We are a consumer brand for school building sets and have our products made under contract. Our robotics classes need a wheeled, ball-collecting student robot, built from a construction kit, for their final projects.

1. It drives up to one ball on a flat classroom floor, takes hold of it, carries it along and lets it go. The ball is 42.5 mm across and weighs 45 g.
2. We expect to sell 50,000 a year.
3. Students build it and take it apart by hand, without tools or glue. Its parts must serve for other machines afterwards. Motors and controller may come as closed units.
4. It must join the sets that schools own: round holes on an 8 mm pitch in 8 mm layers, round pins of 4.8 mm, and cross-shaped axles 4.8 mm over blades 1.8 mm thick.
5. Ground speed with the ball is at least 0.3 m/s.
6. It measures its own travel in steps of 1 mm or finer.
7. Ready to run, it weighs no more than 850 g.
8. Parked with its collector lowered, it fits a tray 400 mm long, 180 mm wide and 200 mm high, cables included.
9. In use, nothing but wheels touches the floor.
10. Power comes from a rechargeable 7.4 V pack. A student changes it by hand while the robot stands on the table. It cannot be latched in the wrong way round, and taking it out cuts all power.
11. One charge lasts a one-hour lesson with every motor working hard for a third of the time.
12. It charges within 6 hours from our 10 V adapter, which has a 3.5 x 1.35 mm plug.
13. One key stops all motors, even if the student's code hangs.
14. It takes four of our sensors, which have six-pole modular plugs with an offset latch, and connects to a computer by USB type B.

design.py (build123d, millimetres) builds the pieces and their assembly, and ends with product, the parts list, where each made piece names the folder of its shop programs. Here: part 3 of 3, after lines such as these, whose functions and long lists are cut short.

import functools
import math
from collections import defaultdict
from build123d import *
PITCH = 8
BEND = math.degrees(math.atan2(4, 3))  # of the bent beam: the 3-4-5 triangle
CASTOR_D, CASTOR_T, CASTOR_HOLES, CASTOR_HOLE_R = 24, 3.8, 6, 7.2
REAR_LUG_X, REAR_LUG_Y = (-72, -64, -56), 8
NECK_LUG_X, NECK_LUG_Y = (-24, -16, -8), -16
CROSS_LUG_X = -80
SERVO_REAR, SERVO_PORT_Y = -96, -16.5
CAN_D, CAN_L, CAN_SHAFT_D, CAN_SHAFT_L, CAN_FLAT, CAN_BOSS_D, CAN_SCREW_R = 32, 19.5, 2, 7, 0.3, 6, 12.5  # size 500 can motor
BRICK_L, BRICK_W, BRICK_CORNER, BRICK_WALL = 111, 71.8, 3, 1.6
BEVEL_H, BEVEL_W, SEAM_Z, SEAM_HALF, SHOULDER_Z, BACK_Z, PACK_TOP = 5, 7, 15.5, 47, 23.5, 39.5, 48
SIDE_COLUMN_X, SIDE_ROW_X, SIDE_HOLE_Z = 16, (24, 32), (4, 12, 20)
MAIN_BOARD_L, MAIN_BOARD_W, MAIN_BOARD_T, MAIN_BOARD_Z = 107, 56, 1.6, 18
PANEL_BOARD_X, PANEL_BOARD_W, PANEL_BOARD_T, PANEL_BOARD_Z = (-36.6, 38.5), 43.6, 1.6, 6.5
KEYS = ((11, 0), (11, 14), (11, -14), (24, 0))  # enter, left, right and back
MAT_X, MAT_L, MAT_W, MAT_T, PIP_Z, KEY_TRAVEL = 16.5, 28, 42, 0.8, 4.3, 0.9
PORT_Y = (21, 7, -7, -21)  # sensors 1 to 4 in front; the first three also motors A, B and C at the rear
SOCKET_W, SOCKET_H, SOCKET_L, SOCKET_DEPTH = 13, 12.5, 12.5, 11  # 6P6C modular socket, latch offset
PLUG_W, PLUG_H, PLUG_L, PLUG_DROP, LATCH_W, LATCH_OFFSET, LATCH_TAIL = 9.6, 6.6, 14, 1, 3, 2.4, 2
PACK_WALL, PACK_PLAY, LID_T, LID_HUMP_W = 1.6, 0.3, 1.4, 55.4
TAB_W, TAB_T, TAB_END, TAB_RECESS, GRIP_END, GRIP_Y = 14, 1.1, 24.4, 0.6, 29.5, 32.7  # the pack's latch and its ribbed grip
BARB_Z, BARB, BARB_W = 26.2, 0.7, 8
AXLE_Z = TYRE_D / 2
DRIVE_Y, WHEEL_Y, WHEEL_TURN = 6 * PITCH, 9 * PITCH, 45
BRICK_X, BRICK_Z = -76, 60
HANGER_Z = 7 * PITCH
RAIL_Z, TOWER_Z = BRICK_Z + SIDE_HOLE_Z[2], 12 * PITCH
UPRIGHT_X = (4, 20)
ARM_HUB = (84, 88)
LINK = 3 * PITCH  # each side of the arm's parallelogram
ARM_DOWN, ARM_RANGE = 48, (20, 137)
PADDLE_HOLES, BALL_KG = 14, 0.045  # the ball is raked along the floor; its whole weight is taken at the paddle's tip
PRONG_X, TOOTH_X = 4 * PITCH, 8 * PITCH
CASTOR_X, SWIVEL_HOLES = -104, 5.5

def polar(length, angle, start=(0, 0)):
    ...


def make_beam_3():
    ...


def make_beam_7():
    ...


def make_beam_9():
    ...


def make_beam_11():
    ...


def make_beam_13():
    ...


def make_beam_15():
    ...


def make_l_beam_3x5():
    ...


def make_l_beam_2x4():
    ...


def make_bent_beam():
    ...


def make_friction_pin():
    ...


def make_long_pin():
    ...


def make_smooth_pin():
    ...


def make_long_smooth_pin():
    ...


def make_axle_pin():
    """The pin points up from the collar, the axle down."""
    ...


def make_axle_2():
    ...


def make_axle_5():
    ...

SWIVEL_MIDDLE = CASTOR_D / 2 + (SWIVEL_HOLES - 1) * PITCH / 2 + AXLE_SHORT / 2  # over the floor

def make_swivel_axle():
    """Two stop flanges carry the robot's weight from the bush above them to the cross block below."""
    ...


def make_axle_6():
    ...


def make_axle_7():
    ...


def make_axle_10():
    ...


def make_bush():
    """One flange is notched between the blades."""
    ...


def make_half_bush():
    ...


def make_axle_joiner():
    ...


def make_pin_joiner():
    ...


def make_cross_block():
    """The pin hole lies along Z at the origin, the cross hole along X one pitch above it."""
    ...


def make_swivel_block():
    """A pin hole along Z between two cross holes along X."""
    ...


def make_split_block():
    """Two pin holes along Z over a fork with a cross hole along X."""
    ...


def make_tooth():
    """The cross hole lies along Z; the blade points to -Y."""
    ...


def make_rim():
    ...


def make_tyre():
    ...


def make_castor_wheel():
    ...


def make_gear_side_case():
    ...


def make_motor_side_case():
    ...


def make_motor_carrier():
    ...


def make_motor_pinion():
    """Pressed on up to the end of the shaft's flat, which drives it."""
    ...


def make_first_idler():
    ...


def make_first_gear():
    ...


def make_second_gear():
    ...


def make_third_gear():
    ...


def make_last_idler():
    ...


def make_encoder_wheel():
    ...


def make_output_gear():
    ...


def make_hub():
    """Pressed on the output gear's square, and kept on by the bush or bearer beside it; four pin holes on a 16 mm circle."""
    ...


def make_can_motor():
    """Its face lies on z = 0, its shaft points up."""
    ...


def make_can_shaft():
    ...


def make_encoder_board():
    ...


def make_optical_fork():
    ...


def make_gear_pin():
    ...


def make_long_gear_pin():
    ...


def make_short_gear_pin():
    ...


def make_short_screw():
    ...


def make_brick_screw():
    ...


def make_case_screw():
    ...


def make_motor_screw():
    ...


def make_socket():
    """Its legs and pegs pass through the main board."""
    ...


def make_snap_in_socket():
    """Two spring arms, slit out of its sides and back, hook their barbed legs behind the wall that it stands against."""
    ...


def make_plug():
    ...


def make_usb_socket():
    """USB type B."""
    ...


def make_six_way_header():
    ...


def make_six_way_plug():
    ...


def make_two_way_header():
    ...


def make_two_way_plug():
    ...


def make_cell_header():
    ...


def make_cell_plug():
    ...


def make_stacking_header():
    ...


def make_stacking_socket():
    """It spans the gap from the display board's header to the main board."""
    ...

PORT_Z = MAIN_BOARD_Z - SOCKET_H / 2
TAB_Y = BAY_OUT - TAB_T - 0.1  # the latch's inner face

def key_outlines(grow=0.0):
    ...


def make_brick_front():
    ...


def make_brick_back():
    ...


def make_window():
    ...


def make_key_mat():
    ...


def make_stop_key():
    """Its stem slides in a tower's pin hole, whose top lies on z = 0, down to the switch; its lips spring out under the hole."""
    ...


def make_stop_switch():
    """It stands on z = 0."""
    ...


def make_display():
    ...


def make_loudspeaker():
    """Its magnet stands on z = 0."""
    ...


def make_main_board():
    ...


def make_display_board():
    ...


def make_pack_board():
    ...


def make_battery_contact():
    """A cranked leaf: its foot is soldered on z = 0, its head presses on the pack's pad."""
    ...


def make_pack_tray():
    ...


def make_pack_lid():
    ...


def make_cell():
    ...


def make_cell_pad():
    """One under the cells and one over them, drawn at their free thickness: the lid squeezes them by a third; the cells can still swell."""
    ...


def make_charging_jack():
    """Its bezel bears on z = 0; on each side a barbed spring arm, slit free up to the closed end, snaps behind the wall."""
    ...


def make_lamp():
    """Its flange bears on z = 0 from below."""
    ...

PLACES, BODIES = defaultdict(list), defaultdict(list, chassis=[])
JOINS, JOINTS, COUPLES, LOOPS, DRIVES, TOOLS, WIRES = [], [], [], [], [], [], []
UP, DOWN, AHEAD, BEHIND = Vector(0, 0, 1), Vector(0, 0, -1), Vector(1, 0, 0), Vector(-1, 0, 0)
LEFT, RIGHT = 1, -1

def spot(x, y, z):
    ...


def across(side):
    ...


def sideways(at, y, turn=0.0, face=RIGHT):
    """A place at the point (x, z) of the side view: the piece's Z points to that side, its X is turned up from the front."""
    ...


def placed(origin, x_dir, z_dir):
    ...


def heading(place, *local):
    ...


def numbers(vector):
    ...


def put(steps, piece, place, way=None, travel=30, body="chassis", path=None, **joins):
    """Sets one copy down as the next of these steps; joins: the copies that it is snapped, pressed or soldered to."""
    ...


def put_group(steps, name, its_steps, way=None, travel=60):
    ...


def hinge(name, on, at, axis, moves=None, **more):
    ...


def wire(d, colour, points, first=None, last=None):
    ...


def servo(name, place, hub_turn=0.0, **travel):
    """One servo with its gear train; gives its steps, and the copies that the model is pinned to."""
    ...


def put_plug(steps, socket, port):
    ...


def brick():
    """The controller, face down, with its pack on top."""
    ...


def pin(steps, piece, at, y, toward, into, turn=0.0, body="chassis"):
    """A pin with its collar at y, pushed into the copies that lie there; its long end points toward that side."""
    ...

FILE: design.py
def castor(steps, side, carrier):
    name = "left" if side == LEFT else "right"
    swivel, wheel, y, z = f"{name} swivel", f"{name} castor", side * DRIVE_Y, -REAR_LUG_Y
    lug_face, ends = CROSS_LUG_X - PITCH / 2, []
    for row_y in (y - PITCH, y + PITCH):
        first = put(steps, "Friction pin", placed(spot(lug_face, row_y, z), UP, BEHIND), BEHIND, snap=[carrier])
        joiner = put(steps, "Pin joiner", placed(spot(lug_face - PITCH, row_y, z), UP, BEHIND), BEHIND, snap=[first])
        ends.append(put(steps, "Axle pin", placed(spot(lug_face - 2 * PITCH + 0.1, row_y, z), UP, AHEAD), BEHIND, snap=[joiner]))
    put(steps, "Swivel block", Pos(spot(CASTOR_X, y, z)), BEHIND, press=ends)
    foot, unit = Pos(spot(CASTOR_X, y, CASTOR_D / 2 - AXLE_Z)), []
    spindle = put(unit, "Swivel axle", Pos(CASTOR_X, y, SWIVEL_MIDDLE), body=swivel)
    put(unit, "Bush", foot * Pos(0, 0, z - PITCH + AXLE_Z - CASTOR_D / 2), UP, 40, swivel, press=[spindle])
    put(unit, "Cross block", foot * placed((PITCH, 0, 0), UP, (0, -1, 0)), DOWN, body=swivel, press=[spindle])
    hub = foot * placed((PITCH, 0, 0), AHEAD, (0, 1, 0))
    stub = put(unit, "Axle 2", hub, heading(hub, 0, 0, 1), body=wheel)
    for way in (1, -1):
        put(unit, "Castor wheel", hub * Pos(0, 0, way * (PITCH + CASTOR_T + 0.2) / 2), heading(hub, 0, 0, way), 10, wheel, press=[stub])
    put_group(steps, swivel, unit, DOWN, 35)
    for piece, high in (("Black half bush", 0.75 * PITCH), ("Bush", 2 * PITCH - 0.4)):
        put(steps, piece, Pos(spot(CASTOR_X, y, z + high)), UP, 18, swivel, press=[spindle])
    hinge(swivel, "chassis", spot(CASTOR_X, y, z), UP)
    hinge(wheel, swivel, hub.position, heading(hub, 0, 0, 1))


def side_frame(side):
    """A drive servo with its braces, hanger, prong, castor and wheel; gives its steps, its pins for the brick and its half of the tie."""
    name = "left wheel" if side == LEFT else "right wheel"
    out, inward, steps = across(side), across(-side), []

    def layer(k):
        return side * k * PITCH

    servo_steps, drive = servo(name, sideways((0, 0), side * DRIVE_Y, face=LEFT), WHEEL_TURN)
    # three bent beams clasp the servo's neck lug and rise to the hanger
    knee = (NECK_LUG_X[0] - PITCH, -NECK_LUG_Y)
    crown = polar(5 * PITCH, 180 - BEND, knee)
    slope = [polar(k * PITCH, -BEND, crown) for k in range(4)]
    inner = put(steps, "Bent beam", sideways(knee, layer(5), 180 - BEND, LEFT))
    middle = put(steps, "Bent beam", sideways(crown, layer(6), 180), out)
    pegs = [put(steps, "Long pin", sideways(at, layer(6.5), face=-side), out, 20, snap=[middle, inner]) for at in slope[1:3]]
    put_group(steps, f"{name} servo", servo_steps, out, 45)
    for piece, x in zip(("Long pin", "Long smooth pin"), NECK_LUG_X):
        pegs.append(put(steps, piece, sideways((x, knee[1]), layer(6.5), face=-side), out, 20, snap=[drive["neck"], inner]))
    pegs.append(put(steps, "Axle pin", sideways(slope[3], layer(6.5) - side * 0.1, -BEND, side), out, press=[middle]))
    outer = put(steps, "Bent beam", sideways(knee, layer(7), 180 - BEND, LEFT), out, snap=pegs)
    tie = put(steps, "Axle 7", sideways((NECK_LUG_X[2], knee[1]), layer(3.5)), inward, press=[inner, outer])
    # hanger: cross blocks carry two long axles, and these the split blocks that hold the brick
    hangers = {"Dark cross block": [], "Cross block": []}
    for piece, hole, k in (("Dark cross block", 1, 5), ("Dark cross block", 4, 5), ("Cross block", 2, 7), ("Cross block", 3, 7),
            ("Cross block", 5, 7)):
        at, toward = (crown[0] - hole * PITCH, crown[1]), side if k == 7 else -side
        if hole == 5:
            peg = put(steps, "Axle pin", sideways(at, layer(6.5) - side * 0.1, face=side), out, press=[middle])
        else:
            peg = pin(steps, "Friction pin", at, layer((k + 6) / 2), toward, [middle])
        hangers[piece].append(put(steps, piece, sideways(at, layer(k)), across(toward), 12, snap=[peg]))
    rods = [put(steps, "Axle 10", placed(spot(BRICK_X, layer(k), HANGER_Z), UP, AHEAD), BEHIND, 80, press=blocks)
        for k, blocks in zip((5, 7), hangers.values())]
    brick_pins = []
    for end in (1, -1):
        x, unit = BRICK_X + end * sum(SIDE_ROW_X) / 2, []
        block = put(unit, "Split block", sideways((x, HANGER_Z + PITCH), layer(5)), press=rods[:1])
        put(unit, "Beam 3", placed(spot(x, layer(5), HANGER_Z), out, AHEAD), DOWN, 12)
        put_group(steps, f"{name} {'front' if end > 0 else 'rear'} hanger", unit, AHEAD * end, 25)
        brick_pins += [pin(steps, "Friction pin", (BRICK_X + end * hole_x, HANGER_Z + PITCH), layer(4.5), -side, [block]) for hole_x in SIDE_ROW_X]
    # sill, fork carrier and prong
    low = -REAR_LUG_Y
    pegs = [pin(steps, "Friction pin", (x, low), layer(4.5), -side, [drive["case"][-side]]) for x in REAR_LUG_X[::2]]
    sill = put(steps, "Beam 13", sideways((REAR_LUG_X[0], low), layer(4)), inward, snap=pegs)
    pegs = [pin(steps, "Friction pin", (PRONG_X - k * PITCH, low), layer(4.5), side, [sill]) for k in (1, 2)]
    carrier = put(steps, "L beam 2x4", sideways((PRONG_X - 2 * PITCH, low), layer(5)), out, snap=pegs)
    pegs = [pin(steps, "Friction pin", (PRONG_X, low), layer(4.5), -side, [carrier]),
        put(steps, "Axle pin", sideways((PRONG_X + PITCH, low), layer(4.5) + side * 0.1, face=-side), inward, press=[carrier])]
    prong = put(steps, "Beam 11", sideways((PRONG_X, low), layer(4)), inward, snap=pegs)
    tip = pin(steps, "Friction pin", (PRONG_X + 10 * PITCH, low), layer(3.5), -side, [prong])
    put(steps, "Beam 11", sideways((PRONG_X, low), layer(3)), inward, snap=[tip])
    skewer = put(steps, "Axle 5", sideways((TOOTH_X, low), layer(4.5)), out, 40)
    put(steps, "Yellow half bush", sideways((TOOTH_X, low), layer(2.25) + side * 0.1), inward, press=[skewer])
    put(steps, "Tooth", sideways((TOOTH_X, low), layer(5) - side * 0.1), out, press=[skewer])
    castor(steps, side, drive["carrier"])
    put_plug(steps, drive["socket"], drive["port"])
    # wheel
    axle = put(steps, "Axle 6", sideways((0, 0), layer(6.5), WHEEL_TURN), out, 50, name, press=[drive["output"]])
    put(steps, "Bush", sideways((0, 0), layer(4), WHEEL_TURN), inward, 12, name, press=[axle])
    put(steps, "Bush", sideways((0, 0), layer(8), WHEEL_TURN), out, 20, name, press=[axle])
    wheel = []
    rim = put(wheel, "Rim", sideways((0, 0), side * WHEEL_Y, WHEEL_TURN), body=name, press=[axle])
    put(wheel, "Tyre", sideways((0, 0), side * WHEEL_Y, WHEEL_TURN), out, 20, name, snap=[rim])  # stretched on, its rib in the rim's groove
    put_group(steps, name, wheel, out, 20)
    return steps, brick_pins, tie


def paddle_hole(k):
    """Its holes count from the pivot toward the tip."""
    return polar(k * PITCH, -ARM_DOWN, (ARM_HUB[0] + LINK, ARM_HUB[1]))


def paddle():
    """Three long beams side by side, which pass between the prongs; a short beam on each flank carries the pivot."""
    steps, pivots, turn = [], {}, -ARM_DOWN
    core = {RIGHT: put(steps, "Beam 15", sideways(paddle_hole(0), -PITCH, turn), body="paddle")}
    pegs = [pin(steps, "Long pin", paddle_hole(k), -PITCH / 2, LEFT, [core[RIGHT]], body="paddle") for k in (5, PADDLE_HOLES)]
    blade = put(steps, "Beam 15", sideways(paddle_hole(0), 0, turn), across(LEFT), body="paddle", snap=pegs)
    core[LEFT] = put(steps, "Beam 15", sideways(paddle_hole(0), PITCH, turn), across(LEFT), body="paddle", snap=pegs)
    for side in (LEFT, RIGHT):
        peg = pin(steps, "Friction pin", paddle_hole(2), side * 1.5 * PITCH, side, [core[side]], body="paddle")
        short = put(steps, "Beam 7", sideways(paddle_hole(-3), side * 2 * PITCH, turn), across(side), body="paddle", snap=[peg])
        pivot = pin(steps, "Smooth pin", paddle_hole(0), side * 2.5 * PITCH, side, [short], body="paddle")
        wrist = put(steps, "Long smooth pin", sideways(paddle_hole(3), side * 2.5 * PITCH, face=-side), across(side), 20, "paddle",
            snap=[short, core[side]])
        pivots[side] = pivot, wrist
    TOOLS.append({"on": blade, "at": numbers(spot(paddle_hole(PADDLE_HOLES)[0], 0, paddle_hole(PADDLE_HOLES)[1])), "payload_kg": BALL_KG})
    return steps, pivots


def tower():
    """The arm servo between its L beams and uprights, with the linkage and the paddle; gives its steps and the uprights."""
    steps, uprights = [], {}
    servo_steps, drive = servo("arm", sideways(ARM_HUB, 0), -ARM_DOWN, range=[ARM_DOWN - ARM_RANGE[1], ARM_DOWN - ARM_RANGE[0]])
    put_group(steps, "arm servo", servo_steps)
    put_plug(steps, drive["socket"], drive["port"])
    paddle_steps, pivots = paddle()
    crank_end, heel = polar(LINK, -ARM_DOWN, ARM_HUB), (ARM_HUB[0] - 5 * PITCH, ARM_HUB[1])
    hinge("paddle", "chassis", spot(paddle_hole(0)[0], 0, ARM_HUB[1]), across(RIGHT))
    for side in (LEFT, RIGHT):
        out, coupler = across(side), "left coupler" if side == LEFT else "right coupler"

        def layer(k):
            return side * k * PITCH

        pegs = [pin(steps, "Friction pin", polar(way * PITCH, -ARM_DOWN, ARM_HUB), layer(1.5), side, [drive["hub"][side]], body="arm")
            for way in (1, -1)]
        crank = put(steps, "Beam 7", sideways(polar(-LINK, -ARM_DOWN, ARM_HUB), layer(2), -ARM_DOWN), out, body="arm", snap=pegs)
        centre, elbow = (pin(steps, "Smooth pin", at, layer(2.5), side, [crank], body="arm") for at in (ARM_HUB, crank_end))
        through, short = (pin(steps, piece, (ARM_HUB[0] + x, TOWER_Z), layer(1.5), side, [drive["case"][side]])
            for piece, x in zip(("Long pin", "Friction pin"), REAR_LUG_X))
        inner = put(steps, "L beam 3x5", sideways((heel[0], TOWER_Z), layer(2), 180), out, snap=[through, short])
        link, root = (pin(steps, "Friction pin", at, layer(2.5), side, [inner]) for at in ((heel[0] - PITCH, TOWER_Z), heel))
        outer = put(steps, "L beam 3x5", sideways((UPRIGHT_X[0], TOWER_Z), layer(3), face=LEFT), out, snap=[through, link])
        put(steps, "Beam 9", sideways(heel, layer(3)), out, snap=[root, centre, pivots[side][0]])  # bearer
        put(steps, "Beam 7", sideways((crank_end[0] - LINK, crank_end[1]), layer(3)), out, body=coupler, snap=[elbow, pivots[side][1]])
        if side == LEFT:
            put_group(steps, "paddle", paddle_steps, across(RIGHT), 50)
        hinge(coupler, "arm", spot(crank_end[0], layer(2.5), crank_end[1]), across(RIGHT))
        LOOPS.append({"between": [coupler, "paddle"], "at": numbers(spot(paddle_hole(3)[0], layer(2.5), paddle_hole(3)[1])), "axis": [0, -1, 0]})
        uprights[side] = []
        for piece, x, heights in (("Beam 7", UPRIGHT_X[0], (TOWER_Z, TOWER_Z - PITCH)), ("Beam 9", UPRIGHT_X[1], (TOWER_Z,))):
            pegs = [pin(steps, "Friction pin", (x, z), layer(3.5), side, [outer]) for z in heights]
            uprights[side].append(put(steps, piece, sideways((x, RAIL_Z - 2 * PITCH), layer(4), 90), out, snap=pegs))
    return steps, uprights


def robot():
    order, rails = [], {}
    brick_steps, shell = brick()
    put_group(order, "brick", brick_steps)
    for side in (LEFT, RIGHT):
        pegs = [pin(order, "Friction pin", (BRICK_X + way * SIDE_COLUMN_X, RAIL_Z), side * 4.5 * PITCH, side, [shell]) for way in (1, -1)]
        rails[side] = put(order, "Beam 15", sideways((BRICK_X - SIDE_COLUMN_X, RAIL_Z), side * 5 * PITCH), across(side), snap=pegs)
    tower_steps, uprights = tower()
    put_group(order, "tower", tower_steps, AHEAD, 50)
    for side in (LEFT, RIGHT):
        for piece, x, upright in zip(("Long smooth pin", "Long pin"), UPRIGHT_X, uprights[side]):
            put(order, piece, sideways((x, RAIL_Z), side * 5.5 * PITCH, face=-side), across(side), 20, snap=[rails[side], upright])
    for side, name in ((LEFT, "left side"), (RIGHT, "right side")):
        steps, pegs, tie = side_frame(side)
        put_group(order, name, steps, across(side), 70)
        JOINS.extend([peg, shell, "snap"] for peg in pegs)
        if side == LEFT:
            joiner = put(order, "Axle joiner", sideways((NECK_LUG_X[2], -NECK_LUG_Y), 0), across(RIGHT), 15)
        JOINS.append([joiner, tie, "press"])
    return order


CABLE_T, CABLE_Z = 2, BRICK_Z + PORT_Z + PLUG_DROP
PLUG_END = BRICK_X - MAIN_BOARD_L / 2 - 1
CABLE_WAYS = {  # (x, y, height over the drive axis)
    "arm": [
        (PLUG_END, PORT_Y[0], CABLE_Z), (-153, 21, 69), (-178, 20, 62), (-202, 18, 58), (-215, 14, 61), (-215, 9, 73), (-193, 5, 86),
        (-147, 2, 104), (-92, 0, 116), (-53, 0, 116), (-32, 0, 109), (-20.5, 0, 94), (-18.5, 0, 77.5),
        (ARM_HUB[0] + SERVO_REAR - PLUG_L + SOCKET_DEPTH + 0.5, 0, ARM_HUB[1] + SERVO_PORT_Y + PLUG_DROP),
    ],
    "left": [
        (PLUG_END, PORT_Y[1], CABLE_Z), (-149, 7, 70), (-159, 7, 62), (-168, 8, 50), (-196, 12, 37), (-220, 18, 31), (-232, 27, 42),
        (-226, 36, 53), (-209, 42, 55), (-188, 46, 50), (-165, 48, 39), (-140, 48, 27), (-116, 48, 17),
        (SERVO_REAR - 1, DRIVE_Y, -SERVO_PORT_Y - PLUG_DROP),
    ],
    "right": [
        (PLUG_END, PORT_Y[2], CABLE_Z), (-162, -10, 73), (-183, -14, 77), (-204, -20, 75), (-215, -27, 66), (-209, -36, 54),
        (-193, -46, 39), (-163, -56, 28), (-135, -62, 44), (-117, -65, 81), (-118, -62, 117), (-136, -58, 133), (-154, -54, 119),
        (-166, -50, 90), (-161, -48, 59), (-144, -48, 37), (-120, -48, 21), (SERVO_REAR - 1, -DRIVE_Y, -SERVO_PORT_Y - PLUG_DROP),
    ],
}


def flat_cables():
    for route in CABLE_WAYS.values():
        for pair in (-1, 0, 1):
            wire(CABLE_T, "black rubber", [spot(x, y + pair * CABLE_T, z) for x, y, z in route], BEHIND, AHEAD)


def limbs():
    found = []
    for name, key, (x, y) in zip(("enter", "left", "right", "back"), key_outlines(), KEYS):
        box = key.bounding_box()
        low, high = [math.floor(box.min.X - 0.2), math.floor(box.min.Y - 0.2), -1], [math.ceil(box.max.X + 0.2), math.ceil(box.max.Y + 0.2),
            PANEL_BOARD_Z - 1]
        root = spot(BRICK_X + low[0], y, BRICK_Z + BRICK_WALL + MAT_T / 2)
        found.append({"name": f"{name} key", "of": "Key mat-1", "box": [low, high], "at": numbers(root), "axis": [0, -1, 0],
            "range": [0, round(math.degrees(KEY_TRAVEL / (x - low[0])), 1)]})
    for name, way in (("left latch", LEFT), ("right latch", RIGHT)):
        low_y, high_y = sorted((way * (TAB_Y - 0.5), way * (GRIP_Y + 0.5)))
        box, swing = [[-TAB_W, low_y, TAB_END - 0.5], [TAB_W, high_y, BACK_Z - 0.3]], math.degrees((BARB + PACK_PLAY + 0.2) / (BACK_Z - BARB_Z))
        root = spot(BRICK_X, way * (TAB_Y + TAB_T / 2), BRICK_Z + BACK_Z)
        found.append({"name": name, "of": "Pack lid-1", "box": box, "at": numbers(root), "axis": [-way, 0, 0], "range": [0, round(swing, 1)]})
    return found


def copies(piece, shape):
    return [place * shape for place in PLACES[piece]]


if __name__ == "__main__":
    ORDER = robot()
    flat_cables()
    cross_block, half_bush, lamp = make_cross_block(), make_half_bush(), make_lamp()
    assembly = Compound(children=[
        *copies("Beam 3", make_beam_3()),  # Beam 3
        *copies("Beam 7", make_beam_7()),  # Beam 7
        *copies("Beam 9", make_beam_9()),  # Beam 9
        *copies("Beam 11", make_beam_11()),  # Beam 11
        *copies("Beam 13", make_beam_13()),  # Beam 13
        *copies("Beam 15", make_beam_15()),  # Beam 15
        *copies("L beam 3x5", make_l_beam_3x5()),  # L beam 3x5
        *copies("L beam 2x4", make_l_beam_2x4()),  # L beam 2x4
        *copies("Bent beam", make_bent_beam()),  # Bent beam
        *copies("Friction pin", make_friction_pin()),  # Friction pin
        *copies("Long pin", make_long_pin()),  # Long pin
        *copies("Smooth pin", make_smooth_pin()),  # Smooth pin
        *copies("Long smooth pin", make_long_smooth_pin()),  # Long smooth pin
        *copies("Axle pin", make_axle_pin()),  # Axle pin
        *copies("Axle 2", make_axle_2()),  # Axle 2
        *copies("Axle 5", make_axle_5()),  # Axle 5
        *copies("Swivel axle", make_swivel_axle()),  # Swivel axle
        *copies("Axle 6", make_axle_6()),  # Axle 6
        *copies("Axle 7", make_axle_7()),  # Axle 7
        *copies("Axle 10", make_axle_10()),  # Axle 10
        *copies("Bush", make_bush()),  # Bush
        *copies("Yellow half bush", half_bush),  # Yellow half bush
        *copies("Black half bush", half_bush),  # Black half bush
        *copies("Axle joiner", make_axle_joiner()),  # Axle joiner
        *copies("Pin joiner", make_pin_joiner()),  # Pin joiner
        *copies("Cross block", cross_block),  # Cross block
        *copies("Dark cross block", cross_block),  # Dark cross block
        *copies("Swivel block", make_swivel_block()),  # Swivel block
        *copies("Split block", make_split_block()),  # Split block
        *copies("Tooth", make_tooth()),  # Tooth
        *copies("Rim", make_rim()),  # Rim
        *copies("Tyre", make_tyre()),  # Tyre
        *copies("Castor wheel", make_castor_wheel()),  # Castor wheel
        *copies("Gear-side case", make_gear_side_case()),  # Gear-side case
        *copies("Motor-side case", make_motor_side_case()),  # Motor-side case
        *copies("Motor carrier", make_motor_carrier()),  # Motor carrier
        *copies("Hub", make_hub()),  # Hub
        *copies("Output gear", make_output_gear()),  # Output gear
        *copies("Last idler", make_last_idler()),  # Last idler
        *copies("Third gear", make_third_gear()),  # Third gear
        *copies("Second gear", make_second_gear()),  # Second gear
        *copies("First gear", make_first_gear()),  # First gear
        *copies("First idler", make_first_idler()),  # First idler
        *copies("Motor pinion", make_motor_pinion()),  # Motor pinion
        *copies("Encoder wheel", make_encoder_wheel()),  # Encoder wheel
        *copies("Encoder board", make_encoder_board()),  # Encoder board
        *copies("Brick front", make_brick_front()),  # Brick front
        *copies("Brick back", make_brick_back()),  # Brick back
        *copies("Window", make_window()),  # Window
        *copies("Key mat", make_key_mat()),  # Key mat
        *copies("Stop key", make_stop_key()),  # Stop key
        *copies("Pack tray", make_pack_tray()),  # Pack tray
        *copies("Pack lid", make_pack_lid()),  # Pack lid
        *copies("Cell pad", make_cell_pad()),  # Cell pad
        *copies("Main board", make_main_board()),  # Main board
        *copies("Display board", make_display_board()),  # Display board
        *copies("Pack board", make_pack_board()),  # Pack board
        *copies("Battery contact", make_battery_contact()),  # Battery contact
        *copies("Can motor", make_can_motor()),  # Can motor
        *copies("Can motor shaft", make_can_shaft()),  # Can motor shaft
        *copies("Gear pin", make_gear_pin()),  # Gear pin
        *copies("Long gear pin", make_long_gear_pin()),  # Long gear pin
        *copies("Short gear pin", make_short_gear_pin()),  # Short gear pin
        *copies("Motor screw", make_motor_screw()),  # Motor screw
        *copies("Short screw", make_short_screw()),  # Short screw
        *copies("Brick screw", make_brick_screw()),  # Brick screw
        *copies("Case screw", make_case_screw()),  # Case screw
        *copies("Optical fork", make_optical_fork()),  # Optical fork
        *copies("Socket", make_socket()),  # Socket
        *copies("Snap-in socket", make_snap_in_socket()),  # Snap-in socket
        *copies("Plug", make_plug()),  # Plug
        *copies("USB socket", make_usb_socket()),  # USB socket
        *copies("Stop switch", make_stop_switch()),  # Stop switch
        *copies("Display", make_display()),  # Display
        *copies("Loudspeaker", make_loudspeaker()),  # Loudspeaker
        *copies("Cell", make_cell()),  # Cell
        *copies("Charging jack", make_charging_jack()),  # Charging jack
        *copies("Red lamp", lamp),  # Red lamp
        *copies("Green lamp", lamp),  # Green lamp
        *copies("Six-way header", make_six_way_header()),  # Six-way header
        *copies("Six-way plug", make_six_way_plug()),  # Six-way plug
        *copies("Two-way header", make_two_way_header()),  # Two-way header
        *copies("Two-way plug", make_two_way_plug()),  # Two-way plug
        *copies("Cell header", make_cell_header()),  # Cell header
        *copies("Cell plug", make_cell_plug()),  # Cell plug
        *copies("Stacking header", make_stacking_header()),  # Stacking header
        *copies("Stacking socket", make_stacking_socket()),  # Stacking socket
    ])

    DARK, GREY, LIGHT, WHITE, BLACK, ORANGE = "#5f686d plastic", "#737d83 plastic", "#b4b9bd plastic", "#e9ebee plastic", "#17171a plastic", "#f47a16 plastic"
    POM = "acetal (POM)"

    def made(folder, material, finish, **more):
        return {"folder": folder, "material": material, "finish": finish} | more

    def connector(name, finish, grams):
        return {"bought": f"keyed connector with tinned terminals: {name}", "material": "plastic", "finish": finish, "grams": grams}

    CAN_MOTOR = "brushed DC can motor 500, 9 V, 8200 rpm, 2 A stalled, with leads"
    product = {
        "name": "Student ball-collecting robot from a beam-and-pin kit",
        "yearly": 50000,
        "pieces": {
            "Beam 3": made("beam_3", "ABS", DARK),
            "Beam 7": made("beam_7", "ABS", DARK),
            "Beam 9": made("beam_9", "ABS", DARK),
            "Beam 11": made("beam_11", "ABS", DARK),
            "Beam 13": made("beam_13", "ABS", DARK),
            "Beam 15": made("beam_15", "ABS", DARK),
            "L beam 3x5": made("l_beam_3x5", "ABS", DARK),
            "L beam 2x4": made("l_beam_2x4", "ABS", DARK),
            "Bent beam": made("bent_beam", "ABS", DARK),
            "Friction pin": made("friction_pin", "PA6", BLACK),
            "Long pin": made("long_pin", "PA6", BLACK),
            "Smooth pin": made("smooth_pin", "PA6", LIGHT),
            "Long smooth pin": made("long_smooth_pin", "PA6", LIGHT),
            "Axle pin": made("axle_pin", "PA6", "#2f74d0 plastic"),
            "Axle 2": made("axle_2", POM, "#c0281e plastic"),
            "Axle 5": made("axle_5", POM, LIGHT),
            "Swivel axle": made("swivel_axle", POM, LIGHT),
            "Axle 6": made("axle_6", POM, BLACK),
            "Axle 7": made("axle_7", POM, LIGHT),
            "Axle 10": made("axle_10", POM, BLACK),
            "Bush": made("bush", "ABS", LIGHT),
            "Yellow half bush": made("half_bush", "ABS", "#f0cf1e plastic"),
            "Black half bush": made("half_bush", "ABS", BLACK),
            "Axle joiner": made("axle_joiner", "ABS", BLACK),
            "Pin joiner": made("pin_joiner", "ABS", BLACK),
            "Cross block": made("cross_block", "ABS", LIGHT),
            "Dark cross block": made("cross_block", "ABS", DARK),
            "Swivel block": made("swivel_block", "ABS", BLACK),
            "Split block": made("split_block", "ABS", DARK),
            "Tooth": made("tooth", "ABS", ORANGE),
            "Rim": made("rim", "ABS", WHITE),
            "Tyre": made("tyre", "rubber NR", "black rubber"),
            "Castor wheel": made("castor_wheel", "ABS", LIGHT),
            "Gear-side case": made("gear_side_case", "ABS", WHITE),
            "Motor-side case": made("motor_side_case", "ABS", WHITE),
            "Motor carrier": made("motor_carrier", "ABS", DARK),
            "Hub": made("hub", "ABS", ORANGE),
            "Output gear": made("output_gear", POM, ORANGE),
            "Last idler": made("last_idler", "PA6-GF30", BLACK),
            "Third gear": made("third_gear", "PA6-GF30", WHITE),
            "Second gear": made("second_gear", "PA6-GF30", BLACK),
            "First gear": made("first_gear", "PA6-GF30", WHITE),
            "First idler": made("first_idler", POM, BLACK),
            "Motor pinion": made("motor_pinion", "PA6", WHITE),
            "Encoder wheel": made("encoder_wheel", POM, BLACK),
            "Encoder board": made("encoder_board", "FR4", "green"),
            "Brick front": made("brick_front", "ABS", WHITE),
            "Brick back": made("brick_back", "ABS", GREY),
            "Window": made("window", "PC", "clear"),
            "Key mat": made("key_mat", "silicone", "grey rubber"),
            "Stop key": made("stop_key", "PA6", "#c0281e plastic"),
            "Pack tray": made("pack_tray", "PC-ABS V0", GREY),
            "Pack lid": made("pack_lid", "PC-ABS V0", GREY),
            "Cell pad": made("cell_pad", "foam", "black rubber"),
            "Main board": made("main_board", "FR4", "green"),
            "Display board": made("display_board", "FR4", "green"),
            "Pack board": made("pack_board", "FR4", "green"),
            "Battery contact": made("battery_contact", "phosphor bronze", "nickel", flexible=True),
            "Can motor": {"bought": CAN_MOTOR, "material": "steel", "finish": "zinc steel", "grams": 45,
                "threads": [{"male": False, "d": 2, "pitch": 0.4, "from": [0, y, 0], "to": [0, y, -3.5]} for y in (CAN_SCREW_R, -CAN_SCREW_R)]},
            "Can motor shaft": {"bought": CAN_MOTOR, "material": "steel", "finish": "steel", "grams": 0.6},
            "Gear pin": {"bought": "hardened needle roller DIN 5402 2 x 13.8", "material": "steel", "finish": "steel", "grams": 0.34},
            "Long gear pin": {"bought": "hardened needle roller DIN 5402 2 x 17.8", "material": "steel", "finish": "steel", "grams": 0.44},
            "Short gear pin": {"bought": "hardened needle roller DIN 5402 2 x 11.8", "material": "steel", "finish": "steel", "grams": 0.29},
            "Motor screw": {"bought": "ISO7045 M2x4"},
            "Short screw": {"bought": "TAPPING 2.2x6.5"},
            "Brick screw": {"bought": "TAPPING 2.2x9.5"},
            "Case screw": {"bought": "TAPPING 2.2x25"},
            "Optical fork": {"bought": "two-channel slotted optical sensor TCUT1600, 5.5 x 4 x 5.7", "material": "plastic", "finish": BLACK,
                "grams": 0.15},
            "Socket": {"bought": "modular socket 6P6C with offset latch, 2 A", "material": "plastic", "finish": LIGHT, "grams": 2.2},

            "Snap-in socket": {"bought": "modular socket 6P6C with offset latch, snap-in, with leads, 2 A", "material": "plastic", "finish": LIGHT,
                "grams": 2.2},
            "Plug": {"bought": "modular plug 6P6C with offset latch, crimped on flat cable", "material": "PC", "finish": "clear", "grams": 1.1},
            "USB socket": {"bought": "USB socket type B for boards", "material": "steel", "finish": "nickel", "grams": 3.3},
            "Stop switch": {"bought": "low tactile switch for boards, surface-mounted, 5.2 x 5.2 x 1.5", "material": "plastic", "finish": BLACK,
                "grams": 0.1},
            "Display": {"bought": "graphic LCD glass 100 x 64 with controller, 3.3 V", "material": "glass", "finish": "#46523f plastic", "grams": 8},
            "Loudspeaker": {"bought": "mylar-cone sound capsule 20 x 4, 16 ohm, 0.25 W", "material": "zinc steel", "finish": "zinc steel",
                "grams": 2.5},
            "Cell": {"bought": "lithium polymer pouch cell 803450, 3.7 V, 1.5 Ah, 5 C, with protection board and thermistor",
                "material": "cell in aluminium foil", "finish": "aluminium", "grams": 28},
            "Charging jack": {"bought": "DC socket 3.5 x 1.35, snap-in, 10 V 1 A", "material": "plastic", "finish": BLACK, "grams": 0.6},
            "Red lamp": {"bought": "LED 3 mm red, 2 V 10 mA, with leads", "material": "plastic", "finish": "#c0281e plastic", "grams": 0.1},
            "Green lamp": {"bought": "LED 3 mm green, 2 V 10 mA, with leads", "material": "plastic", "finish": "#2e9e4a plastic", "grams": 0.1},
            "Six-way header": connector("header for boards, 6 ways at 1.25 mm, upright, 2 A", WHITE, 0.15),
            "Six-way plug": connector("crimp plug, 6 ways at 1.25 mm, friction lock, 2 A", WHITE, 0.1),
            "Two-way header": connector("header for boards, 2 ways at 1.25 mm, side entry, 2.5 A", WHITE, 0.07),
            "Two-way plug": connector("crimp plug, 2 ways at 1.25 mm, friction lock, 2.5 A", WHITE, 0.04),
            "Cell header": connector("header for boards, 3 ways at 2 mm, upright, 5 A", WHITE, 0.25),
            "Cell plug": connector("crimp plug, 3 ways at 2 mm, friction lock, 5 A", WHITE, 0.2),
            "Stacking header": connector("board-to-board header, 2 x 6 ways at 1.27 mm, shrouded, 1 A", BLACK, 0.4),
            "Stacking socket": connector("board-to-board socket, 2 x 6 ways at 1.27 mm, for a gap of 9.9 mm, 1 A", BLACK, 0.5),
        },
        "bodies": {body: members for body, members in BODIES.items()},
        "joins": JOINS,
        "joints": JOINTS,
        "loops": LOOPS,
        "couples": COUPLES,
        "drives": DRIVES,
        "limbs": limbs(),
        "tools": TOOLS,
        "rolls": {"along": [1, 0, 0], "wheels": [["left wheel", "Tyre-1"], ["right wheel", "Tyre-2"],
            ["left castor", "Castor wheel-1", "Castor wheel-2"], ["right castor", "Castor wheel-3", "Castor wheel-4"]]},
        # Supply: the pack gives 7.4 V (8.4 full, shut off by the helper at 6.4), 1.5 Ah, through its 3 A resettable fuse and two leaf contacts
        # to the main board; unlatching it cuts all power. Each cell is plugged into the pack board, which joins and balances them.
        # The jack's 10 V charges them at 0.39 A in about 4.5 hours, from 0 to 45 C by the lower cell's thermistor; red: charging, green: full.
        # Rails: the pack itself for three H-bridges (they work from 4.5 V; 1.4 to 1.65 A each at stall, limited at 2 A);
        # 5 V from a step-down converter for helper processor, encoders and sensor ports (0.1 A);
        # 3.3 V from that for main processor, radio, display and loudspeaker (0.25 A).
        # The enter key switches these two rails on through a transistor, which the helper then holds.
        # Stop: the back key and the stop key on top each clear a latch that shuts all three bridges off, whatever the processors do;
        # they stay off until the helper sets it again.
        # The reset button lies under the rear right tower's outer hole. A TVS array guards the USB socket's lines.
        # Port A feeds the arm servo, B the left and C the right one. Each flat cable has three pairs: motor; ground and 5 V; encoder.
        # In a servo the socket and the motor are plugged into the encoder board, whose resettable fuse holds 0.6 A and opens in a stall, from 1.2 A.
        # There are no brakes. The main board plugs onto the display board, which carries the keys and the loudspeaker's plug.
        "cables": WIRES,
        "order": ORDER,
        "show": [
            {"move": {"arm": 26}, "seconds": 0.8},
            {"move": {"roll": 40, "left swivel": 180, "right swivel": -180}, "seconds": 0.5},
            {"move": {"roll": 250}, "seconds": 1.2},
            {"move": {"arm": -46}, "seconds": 1.2},
            {"move": {"roll": 210, "left swivel": 0, "right swivel": 0}, "seconds": 0.5},
            {"move": {"roll": 0}, "seconds": 1.2},
            {"move": {"arm": 20}, "seconds": 0.4},
            {"move": {"arm": 0}, "seconds": 0.6},
        ],
        "spec": {"grams": 735, "volts": 7.4},  # the mass is an estimate from the kit's pieces
    }
